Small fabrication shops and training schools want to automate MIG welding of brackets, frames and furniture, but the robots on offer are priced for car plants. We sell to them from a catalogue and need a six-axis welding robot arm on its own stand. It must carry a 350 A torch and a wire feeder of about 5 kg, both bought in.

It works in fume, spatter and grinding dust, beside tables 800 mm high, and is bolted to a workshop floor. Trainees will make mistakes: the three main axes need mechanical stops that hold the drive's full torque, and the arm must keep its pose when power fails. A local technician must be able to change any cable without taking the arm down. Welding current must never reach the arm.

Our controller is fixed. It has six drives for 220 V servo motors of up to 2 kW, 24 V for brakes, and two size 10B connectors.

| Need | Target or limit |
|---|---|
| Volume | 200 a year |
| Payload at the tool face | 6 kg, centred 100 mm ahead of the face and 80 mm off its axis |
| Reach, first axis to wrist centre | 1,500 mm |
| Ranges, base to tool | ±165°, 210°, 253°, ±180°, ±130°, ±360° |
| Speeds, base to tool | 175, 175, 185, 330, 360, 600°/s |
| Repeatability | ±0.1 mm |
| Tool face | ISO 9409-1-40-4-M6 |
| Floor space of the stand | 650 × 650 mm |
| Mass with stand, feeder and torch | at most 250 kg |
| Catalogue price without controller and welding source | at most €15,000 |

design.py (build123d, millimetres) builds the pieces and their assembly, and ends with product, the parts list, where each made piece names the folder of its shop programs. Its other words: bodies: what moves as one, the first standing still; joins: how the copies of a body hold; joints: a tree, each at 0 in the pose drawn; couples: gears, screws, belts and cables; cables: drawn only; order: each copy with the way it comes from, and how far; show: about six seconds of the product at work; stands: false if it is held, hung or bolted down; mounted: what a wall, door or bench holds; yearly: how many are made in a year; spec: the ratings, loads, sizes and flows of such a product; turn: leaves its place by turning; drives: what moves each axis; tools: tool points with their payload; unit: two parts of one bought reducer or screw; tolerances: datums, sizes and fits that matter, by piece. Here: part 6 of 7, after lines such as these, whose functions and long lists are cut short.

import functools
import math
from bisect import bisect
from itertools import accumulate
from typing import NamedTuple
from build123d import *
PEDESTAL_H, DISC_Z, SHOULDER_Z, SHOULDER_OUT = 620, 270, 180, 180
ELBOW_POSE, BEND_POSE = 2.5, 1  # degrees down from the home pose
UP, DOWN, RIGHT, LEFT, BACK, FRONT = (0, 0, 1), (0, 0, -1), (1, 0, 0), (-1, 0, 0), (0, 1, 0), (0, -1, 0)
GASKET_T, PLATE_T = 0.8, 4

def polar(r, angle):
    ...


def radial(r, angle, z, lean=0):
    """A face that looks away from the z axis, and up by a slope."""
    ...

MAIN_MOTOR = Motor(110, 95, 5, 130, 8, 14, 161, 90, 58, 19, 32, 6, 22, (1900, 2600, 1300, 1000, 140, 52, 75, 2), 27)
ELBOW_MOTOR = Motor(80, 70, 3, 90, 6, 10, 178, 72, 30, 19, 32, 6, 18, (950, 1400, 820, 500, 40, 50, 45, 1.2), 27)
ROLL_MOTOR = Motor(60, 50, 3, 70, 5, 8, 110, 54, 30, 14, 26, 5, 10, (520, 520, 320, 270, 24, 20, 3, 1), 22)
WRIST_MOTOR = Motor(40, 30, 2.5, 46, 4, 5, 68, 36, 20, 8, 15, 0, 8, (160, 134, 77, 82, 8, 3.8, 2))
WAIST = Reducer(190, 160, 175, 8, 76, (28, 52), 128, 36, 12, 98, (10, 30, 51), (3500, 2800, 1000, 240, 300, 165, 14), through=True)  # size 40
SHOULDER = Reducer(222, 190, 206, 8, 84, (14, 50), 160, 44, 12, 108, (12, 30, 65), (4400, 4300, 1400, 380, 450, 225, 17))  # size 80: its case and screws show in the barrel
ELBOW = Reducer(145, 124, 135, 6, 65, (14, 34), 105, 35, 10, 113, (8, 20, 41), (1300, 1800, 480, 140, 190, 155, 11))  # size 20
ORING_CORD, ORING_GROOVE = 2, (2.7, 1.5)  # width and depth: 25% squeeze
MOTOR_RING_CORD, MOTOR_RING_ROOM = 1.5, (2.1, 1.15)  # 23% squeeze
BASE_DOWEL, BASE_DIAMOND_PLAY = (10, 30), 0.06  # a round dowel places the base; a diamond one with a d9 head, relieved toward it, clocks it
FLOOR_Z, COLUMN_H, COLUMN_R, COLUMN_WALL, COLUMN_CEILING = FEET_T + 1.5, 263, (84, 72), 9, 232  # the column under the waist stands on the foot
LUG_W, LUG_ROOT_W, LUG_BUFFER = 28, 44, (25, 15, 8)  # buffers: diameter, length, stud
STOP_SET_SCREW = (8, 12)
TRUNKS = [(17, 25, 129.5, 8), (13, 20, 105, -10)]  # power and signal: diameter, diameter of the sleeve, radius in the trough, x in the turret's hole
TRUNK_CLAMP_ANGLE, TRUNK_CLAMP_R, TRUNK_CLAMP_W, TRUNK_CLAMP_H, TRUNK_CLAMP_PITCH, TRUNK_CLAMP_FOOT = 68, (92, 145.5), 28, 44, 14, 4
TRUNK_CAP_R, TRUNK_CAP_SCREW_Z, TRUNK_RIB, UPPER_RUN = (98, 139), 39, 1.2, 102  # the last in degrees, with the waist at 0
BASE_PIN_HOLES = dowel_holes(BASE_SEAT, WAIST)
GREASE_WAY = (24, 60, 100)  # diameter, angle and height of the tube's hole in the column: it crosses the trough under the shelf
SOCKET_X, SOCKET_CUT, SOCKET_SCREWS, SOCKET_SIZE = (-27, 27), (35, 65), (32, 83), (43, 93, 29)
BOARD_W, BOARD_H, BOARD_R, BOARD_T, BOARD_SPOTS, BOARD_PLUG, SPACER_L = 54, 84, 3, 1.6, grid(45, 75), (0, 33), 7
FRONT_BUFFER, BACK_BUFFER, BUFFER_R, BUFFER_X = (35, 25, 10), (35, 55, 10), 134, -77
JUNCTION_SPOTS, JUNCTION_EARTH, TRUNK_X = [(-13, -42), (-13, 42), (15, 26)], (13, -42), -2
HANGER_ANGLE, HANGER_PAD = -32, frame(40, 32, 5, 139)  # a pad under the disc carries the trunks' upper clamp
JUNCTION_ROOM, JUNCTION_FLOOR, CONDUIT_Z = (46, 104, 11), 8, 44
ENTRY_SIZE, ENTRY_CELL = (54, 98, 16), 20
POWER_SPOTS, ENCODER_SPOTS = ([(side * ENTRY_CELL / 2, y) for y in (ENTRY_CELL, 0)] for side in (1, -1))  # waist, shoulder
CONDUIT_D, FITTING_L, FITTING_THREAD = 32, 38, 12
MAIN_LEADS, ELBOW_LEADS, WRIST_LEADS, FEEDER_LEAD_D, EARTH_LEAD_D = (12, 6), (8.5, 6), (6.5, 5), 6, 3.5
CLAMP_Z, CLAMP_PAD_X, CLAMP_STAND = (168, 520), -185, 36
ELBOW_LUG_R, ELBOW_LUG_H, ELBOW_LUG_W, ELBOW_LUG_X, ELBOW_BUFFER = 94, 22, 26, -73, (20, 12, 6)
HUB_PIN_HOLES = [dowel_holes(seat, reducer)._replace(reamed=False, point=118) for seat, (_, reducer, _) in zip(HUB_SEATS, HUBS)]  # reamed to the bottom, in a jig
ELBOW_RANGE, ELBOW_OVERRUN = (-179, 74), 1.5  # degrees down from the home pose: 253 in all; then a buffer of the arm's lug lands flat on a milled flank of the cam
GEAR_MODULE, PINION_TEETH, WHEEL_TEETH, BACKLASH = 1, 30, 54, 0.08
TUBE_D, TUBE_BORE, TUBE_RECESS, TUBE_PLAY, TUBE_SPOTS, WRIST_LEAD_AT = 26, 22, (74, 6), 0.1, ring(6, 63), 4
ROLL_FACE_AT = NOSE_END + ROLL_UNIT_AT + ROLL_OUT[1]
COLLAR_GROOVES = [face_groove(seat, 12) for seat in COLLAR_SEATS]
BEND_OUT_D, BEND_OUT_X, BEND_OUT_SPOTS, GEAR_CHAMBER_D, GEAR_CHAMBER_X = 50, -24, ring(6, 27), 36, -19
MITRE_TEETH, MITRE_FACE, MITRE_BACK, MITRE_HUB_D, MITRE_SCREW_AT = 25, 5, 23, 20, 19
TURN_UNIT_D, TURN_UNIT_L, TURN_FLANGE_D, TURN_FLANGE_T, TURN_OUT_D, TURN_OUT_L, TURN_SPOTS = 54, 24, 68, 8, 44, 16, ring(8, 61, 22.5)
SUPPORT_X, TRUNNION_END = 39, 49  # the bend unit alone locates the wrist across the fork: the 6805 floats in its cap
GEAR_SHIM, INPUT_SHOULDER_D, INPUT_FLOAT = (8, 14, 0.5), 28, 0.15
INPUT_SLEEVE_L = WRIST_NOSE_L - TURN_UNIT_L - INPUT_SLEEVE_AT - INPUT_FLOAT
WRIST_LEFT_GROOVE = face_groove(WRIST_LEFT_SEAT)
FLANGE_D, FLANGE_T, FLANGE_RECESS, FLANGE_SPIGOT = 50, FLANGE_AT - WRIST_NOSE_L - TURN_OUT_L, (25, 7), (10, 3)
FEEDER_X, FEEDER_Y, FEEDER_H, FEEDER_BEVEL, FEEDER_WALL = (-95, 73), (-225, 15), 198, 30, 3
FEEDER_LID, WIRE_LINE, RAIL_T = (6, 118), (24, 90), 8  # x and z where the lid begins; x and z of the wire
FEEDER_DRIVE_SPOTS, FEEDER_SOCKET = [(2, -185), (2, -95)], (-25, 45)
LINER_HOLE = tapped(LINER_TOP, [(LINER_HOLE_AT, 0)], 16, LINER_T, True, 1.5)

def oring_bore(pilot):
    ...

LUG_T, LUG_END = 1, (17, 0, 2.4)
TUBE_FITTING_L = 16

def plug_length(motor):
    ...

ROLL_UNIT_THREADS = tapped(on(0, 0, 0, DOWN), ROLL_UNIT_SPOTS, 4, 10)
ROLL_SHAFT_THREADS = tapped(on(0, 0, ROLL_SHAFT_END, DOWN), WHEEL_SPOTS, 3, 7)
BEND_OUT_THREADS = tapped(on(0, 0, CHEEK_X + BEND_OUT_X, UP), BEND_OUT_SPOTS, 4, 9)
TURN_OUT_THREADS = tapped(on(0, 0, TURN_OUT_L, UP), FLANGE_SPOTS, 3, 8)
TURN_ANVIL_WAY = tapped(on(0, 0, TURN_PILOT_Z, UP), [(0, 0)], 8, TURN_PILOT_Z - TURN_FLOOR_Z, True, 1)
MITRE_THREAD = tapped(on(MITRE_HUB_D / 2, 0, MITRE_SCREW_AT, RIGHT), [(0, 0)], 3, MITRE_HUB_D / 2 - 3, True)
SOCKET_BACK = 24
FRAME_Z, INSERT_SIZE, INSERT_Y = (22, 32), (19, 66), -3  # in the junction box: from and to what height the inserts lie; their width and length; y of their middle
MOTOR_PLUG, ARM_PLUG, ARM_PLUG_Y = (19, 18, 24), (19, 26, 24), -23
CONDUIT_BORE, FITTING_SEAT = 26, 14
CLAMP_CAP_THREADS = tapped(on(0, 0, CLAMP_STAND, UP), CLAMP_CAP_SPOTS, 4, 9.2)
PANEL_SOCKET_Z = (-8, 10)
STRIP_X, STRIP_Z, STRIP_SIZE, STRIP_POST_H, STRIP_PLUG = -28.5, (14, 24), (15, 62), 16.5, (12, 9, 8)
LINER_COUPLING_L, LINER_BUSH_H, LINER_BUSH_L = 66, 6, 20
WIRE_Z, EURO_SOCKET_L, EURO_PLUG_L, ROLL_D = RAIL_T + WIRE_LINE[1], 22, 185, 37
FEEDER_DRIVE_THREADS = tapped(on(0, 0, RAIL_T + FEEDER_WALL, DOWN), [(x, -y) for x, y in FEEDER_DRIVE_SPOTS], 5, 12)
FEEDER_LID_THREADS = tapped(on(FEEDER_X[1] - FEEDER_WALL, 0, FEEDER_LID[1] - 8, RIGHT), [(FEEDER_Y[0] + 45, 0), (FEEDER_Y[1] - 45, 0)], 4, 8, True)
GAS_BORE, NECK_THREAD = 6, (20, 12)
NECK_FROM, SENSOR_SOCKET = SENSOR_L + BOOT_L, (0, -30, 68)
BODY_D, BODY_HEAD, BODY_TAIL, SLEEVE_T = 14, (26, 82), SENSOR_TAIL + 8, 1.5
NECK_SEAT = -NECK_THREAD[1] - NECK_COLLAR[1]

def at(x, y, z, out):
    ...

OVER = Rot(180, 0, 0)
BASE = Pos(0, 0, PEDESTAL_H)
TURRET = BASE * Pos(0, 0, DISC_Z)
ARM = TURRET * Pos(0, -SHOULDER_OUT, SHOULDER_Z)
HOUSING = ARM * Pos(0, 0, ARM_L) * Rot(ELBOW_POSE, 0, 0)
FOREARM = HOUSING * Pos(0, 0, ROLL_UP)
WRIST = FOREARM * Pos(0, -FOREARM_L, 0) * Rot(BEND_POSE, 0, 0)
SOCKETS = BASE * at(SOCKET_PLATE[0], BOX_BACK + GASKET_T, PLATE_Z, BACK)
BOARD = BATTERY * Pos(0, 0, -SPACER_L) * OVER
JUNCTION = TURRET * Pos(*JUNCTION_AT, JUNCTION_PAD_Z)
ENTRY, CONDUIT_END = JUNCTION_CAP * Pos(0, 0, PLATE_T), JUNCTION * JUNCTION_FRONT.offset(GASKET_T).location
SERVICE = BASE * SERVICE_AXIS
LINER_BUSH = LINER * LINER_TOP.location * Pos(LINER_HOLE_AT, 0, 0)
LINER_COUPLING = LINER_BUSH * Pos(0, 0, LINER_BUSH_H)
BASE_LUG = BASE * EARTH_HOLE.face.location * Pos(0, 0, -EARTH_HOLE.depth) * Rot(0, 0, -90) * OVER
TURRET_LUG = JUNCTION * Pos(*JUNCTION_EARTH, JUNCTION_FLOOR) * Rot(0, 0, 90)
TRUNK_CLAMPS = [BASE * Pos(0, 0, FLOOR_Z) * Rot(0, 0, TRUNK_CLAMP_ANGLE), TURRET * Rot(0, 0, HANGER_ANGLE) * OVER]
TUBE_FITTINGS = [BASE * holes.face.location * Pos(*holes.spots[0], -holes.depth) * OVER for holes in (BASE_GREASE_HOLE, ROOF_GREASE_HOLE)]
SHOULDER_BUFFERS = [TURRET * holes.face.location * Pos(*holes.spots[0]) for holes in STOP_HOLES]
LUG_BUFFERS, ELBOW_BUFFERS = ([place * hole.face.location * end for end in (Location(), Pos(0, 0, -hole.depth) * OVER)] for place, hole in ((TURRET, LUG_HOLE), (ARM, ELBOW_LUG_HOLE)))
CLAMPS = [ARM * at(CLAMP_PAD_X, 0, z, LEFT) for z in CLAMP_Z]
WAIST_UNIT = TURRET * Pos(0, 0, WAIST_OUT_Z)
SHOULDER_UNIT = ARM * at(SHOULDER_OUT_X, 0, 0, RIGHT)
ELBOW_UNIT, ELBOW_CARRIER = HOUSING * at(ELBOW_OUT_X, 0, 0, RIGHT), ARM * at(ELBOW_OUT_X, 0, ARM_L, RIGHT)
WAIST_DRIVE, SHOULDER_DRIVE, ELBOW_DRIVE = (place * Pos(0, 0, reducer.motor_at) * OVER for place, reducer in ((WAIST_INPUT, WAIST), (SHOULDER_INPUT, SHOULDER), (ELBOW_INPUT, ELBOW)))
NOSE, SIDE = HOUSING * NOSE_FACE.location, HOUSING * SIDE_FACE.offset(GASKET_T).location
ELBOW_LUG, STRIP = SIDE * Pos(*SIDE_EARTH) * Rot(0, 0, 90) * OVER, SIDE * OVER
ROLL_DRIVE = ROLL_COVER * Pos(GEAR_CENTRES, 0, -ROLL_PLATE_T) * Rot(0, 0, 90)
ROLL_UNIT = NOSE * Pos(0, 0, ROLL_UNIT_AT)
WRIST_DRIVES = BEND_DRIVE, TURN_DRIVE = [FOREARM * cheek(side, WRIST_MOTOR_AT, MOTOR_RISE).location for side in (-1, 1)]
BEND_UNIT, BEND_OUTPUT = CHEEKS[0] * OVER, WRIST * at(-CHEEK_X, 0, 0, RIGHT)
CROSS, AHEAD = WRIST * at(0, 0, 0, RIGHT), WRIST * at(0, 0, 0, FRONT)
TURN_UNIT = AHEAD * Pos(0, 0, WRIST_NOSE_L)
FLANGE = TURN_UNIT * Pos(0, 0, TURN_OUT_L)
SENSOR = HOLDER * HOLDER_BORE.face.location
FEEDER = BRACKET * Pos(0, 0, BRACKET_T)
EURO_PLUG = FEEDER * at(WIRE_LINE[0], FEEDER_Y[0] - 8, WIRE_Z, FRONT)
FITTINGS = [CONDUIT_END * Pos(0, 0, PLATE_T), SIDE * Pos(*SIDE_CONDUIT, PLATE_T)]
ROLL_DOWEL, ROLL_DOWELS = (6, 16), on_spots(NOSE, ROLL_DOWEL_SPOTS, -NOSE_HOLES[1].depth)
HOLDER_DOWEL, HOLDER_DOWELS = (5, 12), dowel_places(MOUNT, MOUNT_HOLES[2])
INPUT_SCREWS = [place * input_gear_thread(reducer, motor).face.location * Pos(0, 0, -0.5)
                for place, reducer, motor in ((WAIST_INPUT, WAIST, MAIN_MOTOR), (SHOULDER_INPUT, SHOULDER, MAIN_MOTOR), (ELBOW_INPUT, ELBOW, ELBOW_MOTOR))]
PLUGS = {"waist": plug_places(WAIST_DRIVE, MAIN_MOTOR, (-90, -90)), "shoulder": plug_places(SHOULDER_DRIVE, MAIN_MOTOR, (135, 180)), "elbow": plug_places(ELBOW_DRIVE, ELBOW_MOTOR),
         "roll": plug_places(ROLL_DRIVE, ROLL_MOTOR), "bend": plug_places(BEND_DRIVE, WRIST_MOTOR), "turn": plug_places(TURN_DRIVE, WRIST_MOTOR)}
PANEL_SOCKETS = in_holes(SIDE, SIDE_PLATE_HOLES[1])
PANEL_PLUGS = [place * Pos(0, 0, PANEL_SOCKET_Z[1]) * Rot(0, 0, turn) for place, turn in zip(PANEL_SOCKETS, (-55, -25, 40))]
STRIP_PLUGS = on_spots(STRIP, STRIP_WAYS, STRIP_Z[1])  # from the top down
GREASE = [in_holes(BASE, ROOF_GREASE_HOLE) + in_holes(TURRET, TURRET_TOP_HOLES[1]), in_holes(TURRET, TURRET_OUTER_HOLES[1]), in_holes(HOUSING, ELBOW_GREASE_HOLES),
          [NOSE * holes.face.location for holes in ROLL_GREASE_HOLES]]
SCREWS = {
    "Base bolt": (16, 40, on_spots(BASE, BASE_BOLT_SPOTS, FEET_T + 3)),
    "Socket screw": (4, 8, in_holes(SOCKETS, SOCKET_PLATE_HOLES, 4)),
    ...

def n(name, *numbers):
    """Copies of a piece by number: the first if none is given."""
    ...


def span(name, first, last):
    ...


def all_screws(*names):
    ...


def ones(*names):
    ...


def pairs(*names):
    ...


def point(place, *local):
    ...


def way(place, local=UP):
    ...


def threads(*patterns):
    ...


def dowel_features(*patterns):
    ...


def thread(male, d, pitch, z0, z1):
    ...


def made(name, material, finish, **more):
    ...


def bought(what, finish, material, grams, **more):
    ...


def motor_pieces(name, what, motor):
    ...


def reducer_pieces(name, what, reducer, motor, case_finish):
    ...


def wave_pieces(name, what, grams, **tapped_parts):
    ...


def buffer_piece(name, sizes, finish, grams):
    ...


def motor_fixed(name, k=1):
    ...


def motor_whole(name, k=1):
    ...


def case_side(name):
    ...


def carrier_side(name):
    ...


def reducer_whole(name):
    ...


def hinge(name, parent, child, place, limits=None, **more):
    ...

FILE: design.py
def put(names, place=None, local=UP, travel=60, **more):
    """A step of the order: they come from that side of a place."""
    return {"put": names, **({"from": way(place, local), "travel": travel} if place is not None else {}), **more}


def drive_in(name, first=1, last=None, past=25):
    _, length, places = SCREWS[name]
    return put(span(name, first, last or len(places)), places[first - 1], UP, length + past)


def each_in(name):
    """Screws that point different ways, one a step."""
    return [drive_in(name, k, k) for k in range(1, len(SCREWS[name][2]) + 1)]


def group(name, *steps):
    return {"group": name, "steps": list(steps)}


def trunk_cap(name, k):
    return group(name, put(n("Trunk clamp cap", k)), put(n("Trunk cap nut", k), TRUNK_CLAMPS[k - 1], LEFT, 20))


def geared_motor(axis, motor, place, k):
    """A motor with its O-ring and its reducer's input gear, which a key drives and a set screw holds."""
    name, copy = motor
    return group(f"{axis.lower()} motor", put(motor_whole(name, copy)), put(n(f"{name} motor O-ring", copy), place), put(ones(f"{axis} input gear"), place), put(n("Input gear set screw", k), INPUT_SCREWS[k - 1], UP, 20))


def cable(d, *legs, finish="black rubber"):
    """legs: (body, place, point, point, ...), each point in that place. A point of six numbers gives its heading too; the others head from their neighbour before to the one after."""
    stops = [(name, Vector(point(place, *p[:3])), way(place, p[3:]) if len(p) > 3 else None) for name, place, *points in legs for p in points]
    through = []
    for k, (name, here, heading) in enumerate(stops):
        heading = Vector(heading) if heading else (stops[k + 1][1] - here).normalized() + (here - stops[k - 1][1]).normalized()
        through.append([name, [round(v, 2) for v in here], [round(v, 4) for v in heading.normalized()]])
    return {"d": d, "finish": finish, "through": through}


def into_plug(name, axis, k, motor):
    """The last leg of a motor's lead."""
    length = plug_length(motor)
    return (name, PLUGS[axis][k], (length, 0, motor.plug_d / 2, *LEFT) if motor.side >= 80 else (0, -0.65 * motor.plug_d, length / 2, *BACK))


def junction_lead(axis, k, *points):
    """From its own plug in the junction box, up through the entry frame, to the motor of waist or shoulder."""
    x, y = (POWER_SPOTS, ENCODER_SPOTS)[k][axis == "shoulder"]
    return cable(MAIN_LEADS[k], ("turret", JUNCTION, (x, y, FRAME_Z[1] + MOTOR_PLUG[2], *UP)), ("turret", ENTRY, (x, y, ENTRY_SIZE[2], *UP)), ("turret", TURRET, *points), into_plug("turret", axis, k, MAIN_MOTOR))


# The leads of the arm's harness fill 53% of the conduit: diameter, place in its mouth at the junction box, and at the elbow
ARM_LEADS = {"elbow power": (ELBOW_LEADS[0], (3, -7.6), (5.6, 4.8)), "elbow encoder": (ELBOW_LEADS[1], (-4.8, 7.8), (8.8, -2.7)),
             "feeder": (FEEDER_LEAD_D, (-4.3, -4.4), (4.6, -8)), "earth": (EARTH_LEAD_D, (9.5, 3.4), (2.9, -2.5)),
             "roll power": (WRIST_LEADS[0], (3, 8.7), (-6.8, -5.8)), "roll encoder": (WRIST_LEADS[1], (-9.8, -1.9), (-1.5, -9.6)),
             "bend power": (WRIST_LEADS[0], (8.9, -2.2), (-2.2, 8.7)), "bend encoder": (WRIST_LEADS[1], (-9.2, 3.7), (-8, 5.5)),
             "turn power": (WRIST_LEADS[0], (3, 1.6), (-2.3, 1.4)), "turn encoder": (WRIST_LEADS[1], (-3.3, 1.6), (-9.7, 0))}


def into_conduit(name):
    """From one of the harness's two plugs in the junction box."""
    d, (x, y), _ = ARM_LEADS[name]
    return cable(d, ("turret", JUNCTION, (x, ARM_PLUG_Y - ARM_PLUG[1] / 2, CONDUIT_Z + y, *FRONT)), ("turret", FITTINGS[0], (x, y, FITTING_SEAT, *UP)))


def out_of_conduit(name, *legs, **more):
    """From the conduit's mouth behind the side plate; without legs, straight into the socket strip."""
    d, _, (x, y) = ARM_LEADS[name]
    return cable(d, ("elbow", FITTINGS[1], (x, y, FITTING_SEAT, *DOWN), (x, y, -FITTING_THREAD if legs else -PLATE_T - STRIP_Z[0], *DOWN)), *legs, **more)


def into_panel_socket(k):
    return ("elbow", PANEL_SOCKETS[k], (0, 0, PANEL_SOCKET_Z[0], *UP))


def out_of_panel_plug(k):
    return ("elbow", PANEL_PLUGS[k], (plug_length(ELBOW_MOTOR), 0, ELBOW_MOTOR.plug_d / 2, *RIGHT))


def out_of_strip_plug(k):
    return ("elbow", STRIP_PLUGS[k], (-STRIP_PLUG[0] / 2, 0, STRIP_PLUG[2] / 2, *LEFT))


def rolling_loop(k):
    """A trunk and its sleeve: from a socket round the trough's floor, up in a U that rolls as the waist turns, and back through the clamp under the turret's disc to the junction box.
    In the sleeve, whose ends are bound to it, its cores lie loose and greased; it is drawn as one lead."""
    (d, sleeve_d, r, exit_x), turn = TRUNKS[k], HANGER_ANGLE - UPPER_RUN
    low, high, past = FLOOR_Z + TRUNK_CLAMP_H / 2, DISC_Z - TRUNK_CLAMP_H / 2, math.degrees((TRUNK_CLAMP_W / 2 + 1) / r)
    round_at = lambda angle, z, sense: (*polar(r, angle), z, *polar(sense, angle + 90), 0)
    rise = (high - low) / 2
    bend = [(*polar(r, angle), low + rise * (1 - math.cos(t)), *polar(math.cos(t), angle - 90), math.sin(t)) for t in (math.pi / 4, math.pi / 2, 3 * math.pi / 4) for angle in [turn - math.degrees(rise * math.sin(t) / r)]]
    loop = [("frame", BASE, *(round_at(angle, low, -1) for angle in (TRUNK_CLAMP_ANGLE + past, TRUNK_CLAMP_ANGLE - past, *range(turn + 150, turn - 1, -50))), *bend),
            ("turret", BASE, *(round_at(angle, high, 1) for angle in (turn, turn + 50, HANGER_ANGLE - past, HANGER_ANGLE + past)))]
    rising = ("turret", JUNCTION, (TRUNK_X + exit_x, 0, -8, *UP), (TRUNK_X + exit_x, 0, FRAME_Z[0], *UP))
    return [cable(d, ("frame", SOCKETS, (SOCKET_X[k], 0, PLATE_T - SOCKET_BACK, *DOWN)), *loop, rising), cable(sleeve_d, *loop, finish="black plastic")]


def wrist_lead(axis, k, socket, loop, bow):
    """From its plug on the side plate back to the nose's rear, forward along the whole roll axis, in which it twists, and over a bow of slack to a wrist motor, which is plugged before it goes in.
    Its plugs pass the roll tube. From loop to grommet its cores lie loose and greased; it is drawn as one lead."""
    x, z = WRIST_LEAD_AT * (1 if k == (axis == "bend") else -1), WRIST_LEAD_AT * (-1 if axis == "bend" else 1)
    return cable(WRIST_LEADS[k], out_of_strip_plug(socket), ("elbow", FOREARM, *loop, (x, -120, z, *FRONT)),
                 ("forearm", FOREARM, (x, -ROLL_FACE_AT - 24, z, *FRONT), *bow), into_plug("forearm", axis, k, WRIST_MOTOR))


ORANGE, PEDESTAL_BLACK, MOTOR_NAME = "#e8892b paint", "#232327 paint", "AC servo motor {} W 220 V, 3000 rpm rated and {} at most, with 24 V brake and 17-bit absolute encoder"
FEEDER_NAME, TORCH_NAME, SENSOR_NAME = "four-roll robot wire feeder 24 V 80 W with gas valve, wire 0.8 to 1.2", "air-cooled robot MIG torch 350 A, 45 degree neck", "torch collision sensor with 24 V break contact and 350 A torch body"
EARTH_GREEN = "#7fae2b plastic"
CONNECTOR_NAME = "modular connector: power insert of 48 poles 8 A and earth, screened signal insert of 48 poles, each for three keyed and latching plugs"
PANEL_NAME = "circular connector, 9 poles 10 A 250 V, keyed, one each of three codings: panel socket M16x1.5 and angled plug"
STRIP_NAME = "connector strip for six keyed and latching plugs of 6 poles, 5 A 250 V, each way with its own coding"
ENTRY_NAME, CONDUIT_CLAMP_NAME = "split cable entry frame for a size 10B cut-out, with six slit grommets", "two-part conduit holder for 32 mm, with M4 inserts"
UPRIGHT, ACROSS = Location(), at(0, 0, 0, RIGHT)
ENTRY_PARTS = pairs("Entry frame half", "Power grommet", "Signal grommet", "Blank grommet")

product = {
    "name": "Six-axis arc welding robot",
    "yearly": 200,
    "pieces": {
        **made("Pedestal foot", "mild steel S235", PEDESTAL_BLACK), **made("Pedestal leg", "mild steel S235", PEDESTAL_BLACK),
        **made("Pedestal rail", "mild steel S235", PEDESTAL_BLACK), **made("Pedestal top", "mild steel S235", PEDESTAL_BLACK),
        **made("Base", "cast iron", "#1a1a1e paint"), **made("Connector plate", "mild steel S235", "black paint"), **made("Battery lid", "mild steel S235", "black paint"),
        **made("Battery board", "FR4", "green plastic"), **made("Turret", "ductile iron", ORANGE), **made("Junction box", "aluminium 6061-T6", "black paint"),
        **made("Junction lid", "mild steel S235", "black paint"),
        **{name: made(name, "rubber NBR", "black rubber")[name] for name in ("Connector gasket", "Battery gasket", "Junction gasket", "Conduit gasket", "Side gasket", "Roll gasket")},
        **made("Service gasket", "foam", "black rubber"),
        **made("Liner bracket", "structural steel S355", "zinc steel"), **made("Lower arm", "aluminium A356", ORANGE), **made("Elbow housing", "aluminium A356", ORANGE),
        **made("Side plate", "mild steel S235", "zinc steel"), **made("Feeder bracket", "mild steel S235", "black paint"), **made("Feeder screw cap", "PA12", "grey plastic"),
        **made("Roll case", "aluminium 6061-T6", "aluminium"), **made("Roll motor plate", "aluminium 6061-T6", "aluminium"),
        **made("Roll pinion", "case-hardening steel 16MnCr5", "steel"), **made("Roll wheel", "case-hardening steel 16MnCr5", "steel"), **made("Roll tube", "acetal (POM)", "white plastic"),
        **made("Forearm", "aluminium A356", ORANGE), **made("Belt cover", "aluminium A356", ORANGE), **made("Cover gasket", "rubber NBR", "black rubber"),
        **made("Wrist motor plate", "mild steel S235", "zinc steel"), **made("Pulley", "aluminium 6061-T6", "aluminium"), **made("Wrist body", "aluminium 6061-T6", ORANGE),
        **made("Trunnion", "steel C45", "blackened steel"), **made("Bearing cap", "aluminium 6061-T6", "aluminium"), **made("Cross shaft", "steel C45", "blackened steel"),
        **made("Tool flange", "stainless steel 303", "stainless steel"), **made("Insulating disc", "phenolic laminate", "white plastic"),
        **made("Torch mount", "aluminium 6061-T6", "aluminium"), **made("Torch holder", "aluminium 6061-T6", "aluminium"),
        **made("Bearing sleeve", "aluminium 6061-T6", "aluminium"), **made("Stop pin", "mild steel S235", "zinc steel"), **made("Conduit plate", "mild steel S235", "black paint"),
        **made("Service cover", "mild steel S235", "black paint"), **made("Trough liner", "PP", "white plastic", flexible=True),
        **made("Trunk shelf", "acetal (POM)", "white plastic"), **made("Trunk clamp", "PA12", "grey plastic"), **made("Trunk clamp cap", "PA12", "grey plastic"),
        **motor_pieces("Main", MOTOR_NAME.format(1800, 4000), MAIN_MOTOR), **motor_pieces("Elbow", MOTOR_NAME.format(1000, 4000), ELBOW_MOTOR),
        **motor_pieces("Roll", MOTOR_NAME.format(400, 6000), ROLL_MOTOR), **motor_pieces("Wrist", MOTOR_NAME.format(100, 6000), WRIST_MOTOR),
        **reducer_pieces("Waist", "cycloidal reducer RV-40E 121:1", WAIST, MAIN_MOTOR, "blackened steel"), **reducer_pieces("Shoulder", "cycloidal reducer RV-80E 121:1", SHOULDER, MAIN_MOTOR, ORANGE),
        **reducer_pieces("Elbow", "cycloidal reducer RV-20E 121:1", ELBOW, ELBOW_MOTOR, "blackened steel"),
        **wave_pieces("Roll", "hollow strain wave reducer size 25 50:1", (785, 845, 66, 335), circular=[ROLL_UNIT_THREADS], generator=[ROLL_SHAFT_THREADS]),
        **wave_pieces("Bend", "flat strain wave reducer size 17 80:1, sealed, with input shaft on two bearings", (212, 208, 14, 50, 7), flexspline=[BEND_OUT_THREADS]),
        **wave_pieces("Turn", "strain wave reducer size 14 50:1 with input shaft and output seal", (335, 170, 19, 100, 7), flexspline=[TURN_OUT_THREADS, TURN_ANVIL_WAY]),
        **{name: {"bought": f"ISO4762 M{size}x{length}"} for name, (size, length, _) in SCREWS.items()},
        **{f"{name} bearing {part} ring": {"bought": f"BEARING {number}"} for name, number in (("Support", "6805"), ("Cross", "688"), ("Input", "6201")) for part in ("inner", "outer")},
        "Main motor O-ring": {"bought": f"ORING {MAIN_MOTOR.pilot}x{MOTOR_RING_CORD}"}, "Elbow motor O-ring": {"bought": f"ORING {ELBOW_MOTOR.pilot}x{MOTOR_RING_CORD}"},
        "Roll motor O-ring": {"bought": f"ORING {ROLL_MOTOR.pilot}x{MOTOR_RING_CORD}"},
        "Trunnion O-ring": {"bought": f"ORING {GEAR_CHAMBER_D}x{MOTOR_RING_CORD}"},
        **{f"{name} O-ring": {"bought": f"ORING {inside:g}x{ORING_CORD}"}
           for name, inside in (("Bend", WRIST_LEFT_GROOVE.inside), ("Turn", oring_bore(TURN_UNIT_D)), ("Collar", COLLAR_GROOVES[0].inside), ("Tube", COLLAR_GROOVES[1].inside))},
        **{f"{name} dowel": bought("hardened diamond dowel pin {} x {}, shank r6, head g6".format(*size), "steel", "steel", grams)
           for name, size, grams in (("Waist", WAIST.dowel, 15.5), ("Shoulder", SHOULDER.dowel, 22), ("Elbow", ELBOW.dowel, 6.5), ("Roll diamond", ROLL_DOWEL, 2.9), ("Holder diamond", HOLDER_DOWEL, 1.5))},
        "Base diamond dowel": bought("hardened diamond dowel pin {} x {}, shank r6, head d9".format(*BASE_DOWEL), "steel", "steel", 15.5),
        "Flange dowel": {"bought": "ISO2338 4x12"}, "Holder dowel": {"bought": "ISO2338 5x12"}, "Tool washer": {"bought": "ISO7089 M6"},
        "Base dowel": {"bought": "ISO2338 10x30"}, "Roll dowel": {"bought": "ISO2338 6x16"}, "Tool dowel": bought("zirconia ceramic pin 6 h7 x 20", "white plastic", "ceramic", 3.4),
        "Base washer": {"bought": "ISO7089 M16"}, "Shoulder washer": {"bought": "ISO7089 M12"}, "Feeder washer": {"bought": "ISO7089 M6"},
        "Elbow washer": bought("small washer ISO 7092, 10.5 x 18 x 1.6", "zinc steel", "steel", 2.1), "Spring washer": bought("lock washer DIN 127 B, 4.1 x 7.6 x 0.9", "blackened steel", "steel", 0.2),
        "Earth washer": {"bought": "ISO7089 M6"}, "Earth nut": {"bought": "ISO4032 M6"}, "Earth lug": bought("ring lug M6 for 2.5 mm2", "nickel", "copper", 1.8),
        "Serrated washer": bought("serrated contact washer 5.3 x 9 x 0.6", "zinc steel", "steel", 0.2), "Insulating bush": bought("flanged insulating bush for M6, 8 x 7, flange 15 x 2", "black plastic", "PPS-GF40", 0.7),
        "Input gear set screw": {"bought": "ISO4026 M5x5"}, "Pinion set screw": {"bought": "ISO4026 M4x6"},
        "Pulley set screw": {"bought": "ISO4026 M4x6"}, "Gear set screw": {"bought": "ISO4026 M3x6"}, "Eye hole plug": {"bought": "ISO4026 M10x10"},
        "Stop pin set screw": {"bought": "ISO4026 M{}x{}".format(*STOP_SET_SCREW)}, "Trunk cap nut": {"bought": "ISO4032 M4"},
        "Entry frame half": bought(ENTRY_NAME, "black plastic", "PA6", 24),
        **{f"{name} grommet": bought(ENTRY_NAME, "black rubber", "TPE", grams) for name, grams in (("Power", 5), ("Signal", 6.5), ("Blank", 7))},
        "Panel socket": bought(PANEL_NAME, "nickel", "brass", 20, threads=thread(True, 16, 1.5, 0, PANEL_SOCKET_Z[0])), "Panel plug": bought(PANEL_NAME, "nickel", "brass", 45),
        "Socket strip": bought(STRIP_NAME, "grey plastic", "PA6", 16), "Strip plug": bought(STRIP_NAME, "grey plastic", "PA6", 1.5),
        "Board spacer": bought("round spacer 3.2 x 6 x 7", "white plastic", "PA6", 0.2),
        "Bulkhead socket": bought("heavy-duty bulkhead connector size 10B, coded, 42 poles and earth, 10 A 250 V", "grey paint", "aluminium", 210),
        **buffer_piece("Waist buffer", LUG_BUFFER, "#e6dcc0 plastic", 20), **buffer_piece("Elbow buffer", ELBOW_BUFFER, "black rubber", 11),
        **buffer_piece("Front buffer", FRONT_BUFFER, "black rubber", 48), **buffer_piece("Back buffer", BACK_BUFFER, "black rubber", 80),
        "Dust seal": bought("felt sealing strip 4 x 3, 960 long", "grey felt", "felt", 4),
        "Grease tube fitting": bought("straight push-in fitting M8x1 for 6 mm grease tube", "nickel", "brass", 9, threads=thread(True, 8, 1, 0, -6)),
        "Grease nipple": bought("grease nipple DIN 71412 A M8x1", "zinc steel", "steel", 5, threads=thread(True, 8, 1, 0, -6)),
        "Grease plug": bought("screw plug DIN 908 M8x1", "zinc steel", "steel", 5, threads=thread(True, 8, 1, 0, -8)),
        "Drain plug": bought("taper plug DIN 906 M8x1", "zinc steel", "steel", 2.5, threads=thread(True, 8, 1, 0, -8)),
        "Core plug": bought("end cover VK 40 x 7", "black rubber", "rubber NBR", 6),
        "Junction socket frame": bought(CONNECTOR_NAME, "zinc steel", "zinc", 50), "Trunk socket insert": bought(CONNECTOR_NAME, "grey plastic", "PC", 25), "Junction lead plug": bought(CONNECTOR_NAME, "grey plastic", "PC", 12),
        "Junction power plug": bought(CONNECTOR_NAME, "grey plastic", "PC", 22), "Junction signal plug": bought(CONNECTOR_NAME, "nickel", "zinc", 35),
        "Conduit gland": bought("conduit gland M32x1.5 for 32 mm corrugated conduit, IP66", "black plastic", "PA6", 35, threads=thread(True, 32, 1.5, 0, -FITTING_THREAD)),
        "Trunk grommet": bought("split strain relief grommet 40 for cables of 17 and 13", "black rubber", "rubber NBR", 15),
        "Lead grommet": bought("split strain relief grommet 22 for two cables of 6.5 and two of 5", "black rubber", "rubber NBR", 3.5),
        "Conduit clamp": bought(CONDUIT_CLAMP_NAME, "black plastic", "PA6", 34, threads=threads(CLAMP_CAP_THREADS)), "Conduit clamp cap": bought(CONDUIT_CLAMP_NAME, "black plastic", "PA6", 21),
        "Liner coupling": bought("wire liner quick coupling M10x1 with sleeve", "black plastic", "brass", 55, threads=thread(True, 10, 1, 0, -14)),
        "Liner bush": bought("insulating bulkhead bush M16x1.5 to M10x1 for a wire liner", "black plastic", "PA6-GF30", 7,
                             threads=thread(True, LINER_HOLE.d, LINER_HOLE.pitch, 0, -LINER_BUSH_L) + thread(False, 10, 1, LINER_BUSH_H, LINER_BUSH_H - 16)),
        "Roll lip seal": bought("slim radial shaft seal 110 x 122 x 7", "black rubber", "rubber NBR", 22), "Tube lip seal": bought("slim radial shaft seal 26 x 34 x 4", "black rubber", "rubber NBR", 3),
        "Cross lip seal": bought("radial shaft seal 8 x 14 x 4", "black rubber", "rubber NBR", 0.7), "Support lip seal": bought("slim radial shaft seal 30 x 40 x 4", "black rubber", "rubber NBR", 3.6),
        "Snap ring": bought("retaining ring SW 25 for a shaft", "blackened steel", "spring steel", 1.3, flexible=True), "Gear shim": bought("shim washer DIN 988, 8 x 14 x 0.5", "steel", "steel", 0.4),
        "Toothed belt": bought("toothed belt HTD 600-5M-9", "black rubber", "rubber CR", 20),
        "Mitre gear": bought("hardened mitre gear, module 1, 25 teeth, bore 8", "blackened steel", "steel", 26, threads=threads(MITRE_THREAD)),
        "Collision sensor": bought(SENSOR_NAME, "aluminium", "aluminium", 430),
        "Collision sensor boot": bought(SENSOR_NAME, "black rubber", "rubber CR", 11), "Collision sensor sleeve": bought(SENSOR_NAME, "black plastic", "PPS-GF40", 19),
        "Torch body": bought(SENSOR_NAME, "brass", "brass", 225, threads=thread(False, NECK_THREAD[0], 1.5, NECK_FROM, NECK_FROM + NECK_SEAT)),
        "Torch nut": bought(TORCH_NAME, "brass", "brass", 60, threads=thread(True, NECK_THREAD[0], 1.5, 0, -NECK_THREAD[1])),
        "Torch neck": bought(TORCH_NAME, "black plastic", "copper", 260), "Gas diffuser": bought(TORCH_NAME, "brass", "brass", 34),
        "Contact tip": bought(TORCH_NAME, "copper", "copper", 12), "Gas nozzle": bought(TORCH_NAME, "#7a6a58 paint", "copper", 85),
        "Pointer": bought("scriber 5 x 175", "#a8584a paint", "steel", 23), "Pointer tie": bought("cable tie 4.8 x 100", "white plastic", "PA6", 0.5),
        "Feeder housing": bought(FEEDER_NAME, "#55535a plastic", "ABS", 1500, threads=threads(FEEDER_LID_THREADS) + [{"male": True, "d": 33, "pitch": 2, "from": [WIRE_LINE[0], FEEDER_Y[0] - 8, WIRE_Z], "to": [WIRE_LINE[0], FEEDER_Y[0] - EURO_SOCKET_L, WIRE_Z]}]),
        "Feeder lid": bought(FEEDER_NAME, "#ee6a50 plastic", "ABS", 220), "Feeder drive": bought(FEEDER_NAME, "aluminium", "aluminium", 3000, threads=threads(FEEDER_DRIVE_THREADS)), "Feed roll": bought(FEEDER_NAME, "steel", "steel", 95),
        "Torch cable plug": bought("Euro central plug 350 A with bend guard", "black plastic", "PA6", 240, threads=thread(False, 33, 2, 0, EURO_SOCKET_L - 8)),
    },
    "bodies": {
        "frame": ones("Base") + carrier_side("Waist"),
        "turret": ones("Turret", "Waist O-ring", "Shoulder O-ring", "Front buffer", "Back buffer", "Trunk grommet", "Junction box", "Junction gasket", "Junction lid", "Junction socket frame", "Junction power plug",
                       "Junction signal plug", "Conduit gasket", "Conduit plate", "Conduit gland", "Liner bracket", "Liner bush", "Liner coupling") + case_side("Waist") + case_side("Shoulder")
        + motor_fixed("Main", 1) + motor_fixed("Main", 2) + pairs("Main motor O-ring", "Waist buffer", "Grease plug", "Trunk socket insert") + ENTRY_PARTS + span("Junction lead plug", 1, 4)
        + span("Eye hole plug", 1, 4) + n("Earth lug", 2) + n("Grease nipple", 2) + n("Trunk clamp", 2) + n("Trunk clamp cap", 2) + n("Trunk cap nut", 2) + n("Trunk cap screw", 2) + n("Trunk clamp screw", 3, 4) + span("Serrated washer", 1, 7)
        + all_screws("Turret earth screw", "Waist case screw", "Main motor screw", "Junction screw", "Junction lid screw", "Socket frame screw", "Entry frame screw", "Conduit plate screw",
                     "Liner bracket screw", "Shoulder case screw"),
        "lower arm": ones("Lower arm", "Shoulder carrier O-ring", "Elbow carrier O-ring") + carrier_side("Shoulder") + carrier_side("Elbow") + span("Drain plug", 1, 4)
        + pairs("Core plug", "Conduit clamp", "Conduit clamp cap", "Shoulder dowel", "Elbow dowel", "Elbow buffer")
        + span("Shoulder washer", 1, 6) + span("Elbow washer", 1, 6) + all_screws("Shoulder carrier bolt", "Elbow carrier bolt", "Clamp screw", "Clamp cap screw"),
        "elbow": ones("Elbow housing", "Elbow O-ring", "Elbow motor O-ring", "Side plate", "Side gasket", "Roll case", "Roll motor plate", "Roll circular spline", "Roll crossed roller bearing", "Roll lip seal",
                      "Roll gasket", "Roll motor O-ring", "Tube lip seal", "Feeder bracket", "Feeder housing", "Feeder lid", "Feeder drive", "Torch cable plug")
        + case_side("Elbow") + motor_fixed("Elbow") + motor_fixed("Roll") + n("Grease nipple", 3, 4) + n("Grease plug", 3, 4) + n("Conduit gland", 2) + ones("Roll dowel", "Roll diamond dowel") + span("Feed roll", 1, 4) + n("Feeder screw cap", 1, 2) + span("Feeder washer", 1, 4)
        + n("Earth lug", 3) + n("Elbow earth screw") + n("Earth nut", 2) + span("Panel socket", 1, 3) + span("Panel plug", 1, 3) + n("Socket strip") + span("Strip plug", 1, 6)
        + all_screws("Elbow case screw", "Elbow motor screw", "Side plate screw", "Strip screw", "Bracket screw", "Feeder screw", "Feeder drive screw", "Feeder lid screw", "Roll case screw", "Roll unit screw", "Roll plate screw"),
        "forearm": ones("Forearm", "Roll flexspline", "Roll tube", "Lead grommet", "Bend circular spline", "Bend crossed roller bearing", "Bend input bearing", "Bearing cap", "Support bearing outer ring",
                        "Support lip seal", "Collar O-ring", "Tube O-ring") + motor_fixed("Wrist", 1) + motor_fixed("Wrist", 2)
        + pairs("Wrist motor plate", "Toothed belt", "Cover gasket", "Belt cover") + span("Spring washer", 1, 4)
        + all_screws("Collar screw", "Tube screw", "Wrist motor screw", "Tension screw", "Cheek screw", "Cover screw"),
        "wrist": ones("Wrist body", "Bend flexspline", "Trunnion", "Support bearing inner ring", "Input bearing outer ring", "Turn circular spline", "Turn crossed roller bearing", "Turn input bearing",
                      "Bearing sleeve", "Snap ring", "Cross lip seal", "Trunnion O-ring", "Bend O-ring", "Turn O-ring")
        + n("Cross bearing outer ring", 1, 2) + n("Bend input bearing", 2) + n("Drain plug", 5, 6) + all_screws("Bend output screw", "Trunnion screw", "Turn unit screw"),
        "tool": ones("Tool flange", "Turn flexspline", "Tool dowel", "Insulating disc", "Torch mount", "Torch holder", "Collision sensor", "Collision sensor boot", "Torch nut", "Torch neck", "Gas diffuser",
                     "Contact tip", "Gas nozzle", "Pointer", "Flange dowel", "Collision sensor sleeve", "Torch body") + n("Pointer tie", 1, 2) + ones("Holder dowel", "Holder diamond dowel") + span("Insulating bush", 1, 4) + span("Tool washer", 1, 4)
        + n("Drain plug", 7) + all_screws("Flange screw", "Tool screw", "Holder screw", "Holder clamp screw"),
        "waist rotor": n("Main motor rotor", 1) + ones("Waist input gear") + n("Input gear set screw", 1),
        "shoulder rotor": n("Main motor rotor", 2) + ones("Shoulder input gear") + n("Input gear set screw", 2),
        "elbow rotor": ones("Elbow motor rotor", "Elbow input gear") + n("Input gear set screw", 3),
        "roll rotor": ones("Roll motor rotor", "Roll pinion", "Pinion set screw"),
        "roll input": ones("Roll wave generator", "Roll wheel") + all_screws("Roll wheel screw"),
        "bend rotor": ones("Wrist motor rotor", "Pulley", "Pulley set screw"),
        "bend input": ones("Bend wave generator") + n("Pulley", 2) + n("Pulley set screw", 2),
        "turn rotor": n("Wrist motor rotor", 2) + n("Pulley", 3) + n("Pulley set screw", 3),
        "cross shaft": ones("Cross shaft", "Mitre gear", "Gear set screw") + n("Cross bearing inner ring", 1, 2) + n("Pulley", 4) + n("Pulley set screw", 4),
        "turn input": ones("Turn wave generator", "Input bearing inner ring", "Gear shim") + n("Mitre gear", 2) + n("Gear set screw", 2),
    },
    # Screws are set with thread locker, and those that enter the grease with sealing compound; neither is drawn or listed
    "joins": [
        # MIG fillet welds
        *[[f"Pedestal leg-{k}", other, "weld"] for k in range(1, 5) for other in (f"Pedestal foot-{k}", "Pedestal top-1", *n("Pedestal rail", k, k + 4, (k + 2) % 4 + 1, (k + 2) % 4 + 5))],
        *[[f"Pedestal rail-{k}", "Pedestal top-1", "weld"] for k in range(5, 9)],
        # m6 dowels and the diamond dowels' r6 shanks; covers, seal and grommets of rubber are 0.3 to 0.4 over their bores
        *[[pin, seat, "press"] for pin, seat in (("Base dowel-1", "Pedestal top-1"), ("Base diamond dowel-1", "Pedestal top-1"), ("Roll dowel-1", "Elbow housing-1"), ("Roll diamond dowel-1", "Elbow housing-1"),
                                                 ("Core plug-1", "Lower arm-1"), ("Core plug-2", "Lower arm-1"), ("Roll lip seal-1", "Roll case-1"), ("Cross lip seal-1", "Trunnion-1"), ("Support lip seal-1", "Bearing cap-1"),
                                                 ("Trunk grommet-1", "Turret-1"), ("Lead grommet-1", "Roll tube-1"), ("Tube lip seal-1", "Roll motor plate-1"), ("Flange dowel-1", "Tool flange-1"))],
        *[[pin, seat, "press"] for name, seat in (("Waist", "Base-1"), ("Shoulder", "Lower arm-1"), ("Elbow", "Lower arm-1")) for pin in n(f"{name} dowel", 1, 2)],
        *[[pin, "Torch mount-1", "press"] for pin in ones("Holder dowel", "Holder diamond dowel")],
        ["Dust seal-1", "Base-1", "glue"],
        *[[cap, "Feeder housing-1", "glue"] for cap in n("Feeder screw cap", 1, 2)],
        # the bearings' inner rings sit on k5 journals; their outer rings slide
        *[[ring_, seat, "press"] for ring_, seat in (("Support bearing inner ring-1", "Trunnion-1"), ("Cross bearing inner ring-1", "Cross shaft-1"), ("Cross bearing inner ring-2", "Cross shaft-1"),
                                                     ("Input bearing inner ring-1", "Turn wave generator-1"))],
        ["Torch holder-1", "Collision sensor-1", "clamp"],
        ["Snap ring-1", "Trunnion-1", "snap"],
        *[[tie, held, "tie"] for tie in n("Pointer tie", 1, 2) for held in ones("Gas nozzle", "Pointer")],
    ],

    "joints": [
        hinge("waist", "frame", "turret", TURRET, [-165, 165]),
        hinge("shoulder", "turret", "lower arm", SHOULDER_UNIT, [-75, 135]),
        hinge("elbow", "lower arm", "elbow", ELBOW_UNIT, [end - ELBOW_POSE for end in ELBOW_RANGE]),
        hinge("roll", "elbow", "forearm", ROLL_UNIT, [-180, 180]),
        hinge("bend", "forearm", "wrist", CROSS, [-130 - BEND_POSE, 130 - BEND_POSE]),
        hinge("turn", "wrist", "tool", TURN_UNIT, [-360, 360]),
        hinge("waist rotor", "turret", "waist rotor", WAIST_UNIT * Pos(0, 0, WAIST.motor_at)),
        hinge("shoulder rotor", "turret", "shoulder rotor", SHOULDER_UNIT * Pos(0, 0, SHOULDER.motor_at)),
        hinge("elbow rotor", "elbow", "elbow rotor", ELBOW_UNIT * Pos(0, 0, ELBOW.motor_at)),
        hinge("roll input", "elbow", "roll input", ROLL_UNIT),
        hinge("roll rotor", "elbow", "roll rotor", ROLL_DRIVE),
        hinge("bend input", "forearm", "bend input", BEND_UNIT),
        hinge("bend rotor", "forearm", "bend rotor", BEND_DRIVE * OVER),
        hinge("turn input", "wrist", "turn input", AHEAD * Pos(0, 0, MITRE_BACK)),
        hinge("cross shaft", "wrist", "cross shaft", CROSS * Pos(0, 0, SUPPORT_X)),
        hinge("turn rotor", "forearm", "turn rotor", TURN_DRIVE),
    ],
    "couples": [
        {"follows": "waist rotor", "drive": "waist", "ratio": -121, "between": ones("Waist input gear", "Waist crankshaft"), "unit": True},
        {"follows": "shoulder rotor", "drive": "shoulder", "ratio": 121, "between": ones("Shoulder input gear", "Shoulder crankshaft"), "unit": True},
        {"follows": "elbow rotor", "drive": "elbow", "ratio": -121, "between": ones("Elbow input gear", "Elbow crankshaft"), "unit": True},
        {"follows": "roll input", "drive": "roll", "ratio": -50, "between": ones("Roll wave generator", "Roll flexspline"), "unit": True},
        {"follows": "roll rotor", "drive": "roll input", "ratio": -WHEEL_TEETH / PINION_TEETH, "between": ones("Roll pinion", "Roll wheel")},
        {"follows": "bend input", "drive": "bend", "ratio": -80, "between": ones("Bend wave generator", "Bend flexspline"), "unit": True},
        {"follows": "bend rotor", "drive": "bend input", "between": n("Pulley", 1, 2), "belt": "Toothed belt-1"},
        {"follows": "turn input", "drive": "turn", "ratio": -50, "between": ones("Turn wave generator", "Turn flexspline"), "unit": True},
        {"follows": "cross shaft", "drive": "turn input", "ratio": -1, "between": n("Mitre gear", 1, 2)},
        # this belt also passes the bend axis, so its rotor follows that axis too, one to one
        {"follows": "turn rotor", "drive": "cross shaft", "between": n("Pulley", 3, 4), "belt": "Toothed belt-2"},
    ],
    # Each rating is the lesser of the reducer's and of motor torque x ratio x 0.75 (motors: 5.7, 3.2, 1.27 and 0.32 N m, three times that at peak).
    "drives": [
        {"joint": "waist", "by": ["Main motor stator-1", "Main motor rotor-1"], "rated": 412, "peak": 1029, "speed": 175, "brake": True},
        {"joint": "shoulder", "by": ["Main motor stator-2", "Main motor rotor-2"], "rated": 515, "peak": 1550, "speed": 175, "brake": True},
        {"joint": "elbow", "by": ones("Elbow motor stator", "Elbow motor rotor"), "rated": 167, "peak": 412, "speed": 185, "brake": True},
        {"joint": "roll", "by": ones("Roll motor stator", "Roll motor rotor"), "rated": 39, "peak": 98, "speed": 330, "brake": True},
        {"joint": "bend", "by": ["Wrist motor stator-1", "Wrist motor rotor-1"], "rated": 15, "peak": 29, "speed": 360, "brake": True},
        {"joint": "turn", "by": ["Wrist motor stator-2", "Wrist motor rotor-2"], "rated": 7, "peak": 23, "speed": 600, "brake": True, "with": "bend"},
    ],
    # The dowels' holes lie in line with their seat's axis within the pilot's play, and the sleeve's length keeps its float open.
    "tolerances": {
        "Base": {"features": dowel_features(BASE_PIN_HOLES)},
        "Lower arm": {"features": dowel_features(*HUB_PIN_HOLES)},
        "Bearing sleeve": {"datums": [[INPUT_SHOULDER_D / 2 + 1, 0, 0]], "features": [{"at": [INPUT_SHOULDER_D / 2 + 1, 0, INPUT_SLEEVE_L], "place": 0.03}]},
    },
    "tools": [{"on": "Tool flange-1", "at": point(FLANGE, 0, 0, FLANGE_T), "payload_kg": 6}],
    # The six servo drives with their fuses, the brake relays and the two-channel stop relay, which cuts drives and arc, stand in the controller's cabinet.
    # Motors: 220 V three-phase from the drives, by the first bulkhead socket and the power trunk. Waist and shoulder 6 A, 18 A at peak, on 1.5 mm2;
    #   elbow 4.4 A, 13 A at peak, on 1 mm2; these three take two contacts a phase. Roll 2.8 A, bend and turn 1.1 A, on 0.5 mm2.
    # Earth: from the first socket to the stud in the base, by trunk and conduit to the lugs in the junction box and at the elbow, and by a core of each power lead
    #   to its motor. The wrist motors' flanges earth the forearm.
    # Brakes: 24 V, 3.2 A in all, from the brake relays, by the same socket and trunk and two cores of each power lead.
    # Encoders: 5 V, 0.9 A in all, and their serial lines from the drives, by the second socket and the signal trunk. The battery board adds 3.6 V there, behind a 125 mA fuse, for the turn counts.
    # Feeder and gas valve: 24 V, 4 A from the welding source, by the second socket, the signal trunk, the conduit and the feeder's lead.
    # Collision sensor: its break contact runs in the torch cable to the feeder, and back the same way to the stop relay.
    # Welding current: 350 A from the feeder's back through torch cable, torch body and neck to the tip. Sleeve, disc, bushes and ceramic pin insulate the torch
    #   from the flange, the liner's bush the wire from the turret, and two caps the feeder drive's screws from the bracket.
    # The source's current lead, return lead, gas hose and wire spool, which plug into the feeder's back, the work and the liner's coupling, are left out with it.
    # Every lead is finished and tested on the bench, and plugged at both ends. In the junction box each trunk ends in an insert, with the screens earthed at the frame.
    #   Waist and shoulder have leads of their own from there. The arm's harness, with its conduit and both plates, runs from two plugs there to the side plate:
    #   the leads of elbow and feeder plug into its outside, and those of roll, bend and turn into the strip on its inside.
    #   There each plug is coded to its own socket, so that no motor voltage can reach an encoder or the feeder; the codings aren't drawn
    "cables": [
        *rolling_loop(0), *rolling_loop(1),
        # the battery's two cores, and the earth leads of base, turret and elbow
        cable(4, ("frame", BOARD, (*BOARD_PLUG, BOARD_T + 7, *UP)), ("frame", BASE, (42, 180, 46), (-46, 180, 50)), ("frame", SOCKETS, (SOCKET_X[1], -22, PLATE_T - SOCKET_BACK, *UP)), finish="red plastic"),
        cable(EARTH_LEAD_D, ("frame", BASE_LUG, (*LUG_END, *RIGHT), (31, -8, 16)), ("frame", SOCKETS, (SOCKET_X[0], 24, -46, *UP), (SOCKET_X[0], 24, PLATE_T - SOCKET_BACK, *UP)), finish=EARTH_GREEN),
        cable(EARTH_LEAD_D, ("turret", TURRET_LUG, (*LUG_END, *RIGHT), (29, 0, FRAME_Z[0] - JUNCTION_FLOOR, *UP)), finish=EARTH_GREEN),
        out_of_conduit("earth", ("elbow", SIDE, (-9, 6, -45), (-9, 25, -45), (-2, 24, -13)), ("elbow", ELBOW_LUG, (*LUG_END, *LEFT)), finish=EARTH_GREEN),
        # power and encoder leads of waist and shoulder
        junction_lead("waist", 0, (123, 50, 201)),
        junction_lead("waist", 1, (120, 45, 230), (98, 88, 240)),
        junction_lead("shoulder", 0, (154, -6, 208), (173, -73, 231)),
        junction_lead("shoulder", 1, (150, -25, 205), (224, -56, 223), (224, -79, 198)),
        # the arm's harness: from its two plugs into the corrugated conduit, and out of it to the sockets of the side plate
        *map(into_conduit, ARM_LEADS),
        cable(CONDUIT_D, ("turret", FITTINGS[0], (0, 0, FITTING_SEAT, *UP), (0, 0, FITTING_L, *UP)), ("turret", TURRET, (112, -184, 66), (20, -242, 52), (-85, -240, 58)),
              ("lower arm", ARM, (-185, -22, -80), (CLAMP_PAD_X - CLAMP_STAND, 0, 50, *UP)), ("lower arm", CLAMPS[0], (0, 0, CLAMP_STAND, *BACK)), ("lower arm", CLAMPS[1], (0, 0, CLAMP_STAND, *BACK), (0, 24, CLAMP_STAND, *BACK)),
              ("elbow", HOUSING, (-266, -30, 6), (-245, -105, 50)), ("elbow", FITTINGS[1], (0, 0, 90, *DOWN), (0, 0, FITTING_SEAT, *DOWN))),
        out_of_conduit("elbow power", ("elbow", SIDE, (3, -8, -35)), into_panel_socket(0)),
        out_of_conduit("elbow encoder", ("elbow", SIDE, (5, 1, -26)), into_panel_socket(1)),
        out_of_conduit("feeder", ("elbow", SIDE, (-7, -2, -40), (17, 19, -39)), into_panel_socket(2)),
        *[out_of_conduit(f"{axis} {kind}") for axis in ("roll", "bend", "turn") for kind in ("power", "encoder")],
        # plugged leads of the elbow's motor and of the feeder
        cable(ELBOW_LEADS[0], out_of_panel_plug(0), ("elbow", HOUSING, (-59, -215, -54), (5, -130, -76), (30, -35, -66)), into_plug("elbow", "elbow", 0, ELBOW_MOTOR)),
        cable(ELBOW_LEADS[1], out_of_panel_plug(1), ("elbow", HOUSING, (-80, -248, -10), (-46, -217, -48), (18, -151, -86), (53, -33, -88)), into_plug("elbow", "elbow", 1, ELBOW_MOTOR)),
        cable(FEEDER_LEAD_D, out_of_panel_plug(2), ("elbow", HOUSING, (-62, -254, 118), (-33, -225, 120, *BACK), (-33, 10, 120, *BACK), (-43, 51, 130), (-33, 55, 151)),
              ("elbow", FEEDER, (FEEDER_SOCKET[0], FEEDER_Y[1] + 14, FEEDER_SOCKET[1], *FRONT))),
        # those of roll, turn and bend: their loops let the side plate come out far enough to pull their plugs, and they then go with the forearm
        cable(WRIST_LEADS[0], out_of_strip_plug(0), ("elbow", FOREARM, (-38, -86, 37), (-15, -81, 46), (16, -132, 38)), into_plug("elbow", "roll", 0, ROLL_MOTOR)),
        cable(WRIST_LEADS[1], out_of_strip_plug(1), ("elbow", FOREARM, (-36, -94, 19), (-19, -83, 27), (6, -100, 35)), into_plug("elbow", "roll", 1, ROLL_MOTOR)),
        wrist_lead("turn", 0, 2, [(-37, -95, 8), (-21, -84, 9), (-2, -91, 7)], [(4, -356, 25, 0, -1, 4), (2, -382, 47, *FRONT)]),
        wrist_lead("turn", 1, 3, [(-21, -105, -2)], [(-3, -359, 25), (-9, -390, 43)]),
        wrist_lead("bend", 0, 5, [(-36, -97, -28), (-24, -86, -20), (-9, -92, -9)], [(-4, -356, -25, 0, -1, -4), (-2, -382, -47, *FRONT)]),
        wrist_lead("bend", 1, 4, [(-35, -96, -13), (-16, -81, -9), (3, -95, -6)], [(3, -359, -25), (9, -390, -43)]),
        # the torch cable: welding current, gas, wire and the sensor's two cores
        cable(18, ("elbow", EURO_PLUG, (0, 0, EURO_PLUG_L, *UP)), ("elbow", HOUSING, (36, -512, 286), (92, -570, 315), (204, -643, 300)), ("tool", WRIST, (185, -62, 183), (129, -92, 96)),
              ("tool", SENSOR, (0, 0, -BODY_TAIL, *UP))),
        cable(4, ("tool", SENSOR, (*SENSOR_SOCKET, *DOWN), (0, -27, 15), (0, -21, -35), (0, -9, -BODY_TAIL - 16, 0, 0.5, -1))),
        # the wire liner, long enough for the arm at full stretch
        cable(7, ("turret", LINER_COUPLING, (0, 0, LINER_COUPLING_L, *UP)), ("turret", TURRET, (72, 128, 562)), ("lower arm", ARM, (59, 547, 522)),
              ("elbow", HOUSING, (-37, 548, 109), (-57, 413, 202), (-66, 171, 214)), ("elbow", FEEDER, (WIRE_LINE[0], FEEDER_Y[1] + 20, WIRE_Z, *FRONT)), finish="dark grey plastic"),
        # the waist's grease tube
        cable(6, ("frame", TUBE_FITTINGS[0], (0, 0, TUBE_FITTING_L, *UP)), ("frame", BASE * radial(0, *GREASE_WAY[1:]).location, (0, 0, COLUMN_R[1] - 12, *UP), (0, 0, COLUMN_R[0] + 4, *UP)),
              ("frame", TUBE_FITTINGS[1], (0, 0, TUBE_FITTING_L, *DOWN)), finish="white plastic"),
    ],
    "order": [
        put(span("Pedestal foot", 1, 4)), put(span("Pedestal leg", 1, 4), UPRIGHT), put(span("Pedestal rail", 1, 4), UPRIGHT, UP, 500), put(span("Pedestal rail", 5, 8), UPRIGHT), put(ones("Pedestal top"), UPRIGHT),
        group("base", put(ones("Base")), put(ones("Earth lug"), BASE_LUG), drive_in("Earth screw", past=140), put(ones("Earth washer"), UPRIGHT, UP, 30), put(ones("Earth nut"), UPRIGHT, UP, 30),
              put(n("Grease tube fitting", 1, 2), UPRIGHT, DOWN, COLUMN_H), put(ones("Grease nipple", "Stop pin") + n("Waist dowel", 1, 2), UPRIGHT), put(ones("Stop pin set screw"), UPRIGHT, BACK)),
        put(ones("Base dowel", "Base diamond dowel"), UPRIGHT), put(["@base"], UPRIGHT), put(span("Base washer", 1, 4), UPRIGHT), drive_in("Base bolt"),
        put(ones("Trunk clamp"), UPRIGHT, UP, 270), drive_in("Trunk clamp screw", 1, 2, 260), put(ones("Trough liner"), UPRIGHT, UP, 270), put(ones("Trunk shelf"), UPRIGHT, UP, 80), *each_in("Shelf screw"),
        put(ones("Dust seal"), UPRIGHT),
        # the trunks hang in the upper clamp as the turret is lowered; their tails are drawn into the box, and the lower clamp is shut through the battery's window
        group("turret", put(reducer_whole("Waist")), put(ones("Waist O-ring"), UPRIGHT), put(ones("Turret"), UPRIGHT, UP, 140), drive_in("Waist case screw"), put(n("Trunk clamp", 2), UPRIGHT, DOWN), drive_in("Trunk clamp screw", 3, 4, 60),
              trunk_cap("upper cap", 2), put(["@upper cap"], UPRIGHT, DOWN), drive_in("Trunk cap screw", 2, 2),
              *[put(n("Waist buffer", k + 1), place) for k, place in enumerate(LUG_BUFFERS)], put(ones("Front buffer"), SHOULDER_BUFFERS[0]), put(ones("Back buffer"), UPRIGHT)),
        put(ones("Waist carrier O-ring"), UPRIGHT), put(["@turret"], UPRIGHT), drive_in("Waist carrier bolt"),
        trunk_cap("lower cap", 1), put(["@lower cap"], path=[[0, 0, 24], [38, 150, 0]]), drive_in("Trunk cap screw", 1, 1, 110),
        put(ones("Service gasket"), SERVICE, RIGHT), put(ones("Service cover"), SERVICE, RIGHT), *each_in("Service cover screw"),
        put(n("Grease plug", 1) + span("Eye hole plug", 1, 4), UPRIGHT), put(n("Grease nipple", 2) + n("Grease plug", 2), ACROSS),
        put(ones("Liner bracket"), UPRIGHT), drive_in("Liner bracket screw"), put(ones("Liner bush"), LINER_BUSH), put(ones("Liner coupling"), LINER_COUPLING),
        geared_motor("Waist", ("Main", 1), WAIST_DRIVE, 1), put(["@waist motor"], UPRIGHT, UP, 130), drive_in("Main motor screw", 1, 4),
        put(ones("Junction box"), UPRIGHT), put(span("Serrated washer", 1, 3) + ones("Trunk grommet") + n("Earth lug", 2), UPRIGHT, UP, 100), drive_in("Junction screw", past=80), drive_in("Turret earth screw", past=80),
        put(ones("Junction socket frame") + pairs("Trunk socket insert"), UPRIGHT, UP, 90), drive_in("Socket frame screw", past=70),
        group("shoulder reducer", put(reducer_whole("Shoulder")), put(ones("Shoulder O-ring"), ACROSS, UP, 70)), put(["@shoulder reducer"], ACROSS, DOWN, 120), drive_in("Shoulder case screw"),
        geared_motor("Shoulder", ("Main", 2), SHOULDER_DRIVE, 2), put(["@shoulder motor"], ACROSS, UP, 140), drive_in("Main motor screw", 5, 8),
        group("lower arm", put(ones("Lower arm")), put(n("Core plug", 1, 2) + ones("Shoulder carrier O-ring", "Elbow carrier O-ring"), ACROSS), put(n("Drain plug", 1, 2, 3, 4), ACROSS, DOWN),
              put(n("Shoulder dowel", 1, 2) + n("Elbow dowel", 1, 2), ACROSS), *[put(n("Elbow buffer", k + 1), place) for k, place in enumerate(ELBOW_BUFFERS)], put(n("Conduit clamp", 1, 2), CLAMPS[0]), drive_in("Clamp screw")),
        put(["@lower arm"], ACROSS, DOWN, 80), *[put([washer], ACROSS, DOWN) for washer in span("Shoulder washer", 1, 6)], drive_in("Shoulder carrier bolt"),
        group("elbow", put(reducer_whole("Elbow")), put(ones("Elbow O-ring"), ACROSS, UP, 90), put(ones("Elbow housing"), ACROSS, UP, 130), drive_in("Elbow case screw"), put(ones("Roll dowel"), NOSE), put(ones("Roll diamond dowel"), NOSE),
              put(n("Grease nipple", 3), GREASE[2][0]), put(n("Grease plug", 3), GREASE[2][1])),
        put(["@elbow"], ACROSS), put(span("Elbow washer", 1, 6), ACROSS, DOWN), drive_in("Elbow carrier bolt"),
        geared_motor("Elbow", ("Elbow", 1), ELBOW_DRIVE, 3), put(["@elbow motor"], ACROSS, UP, 200), drive_in("Elbow motor screw", past=200),
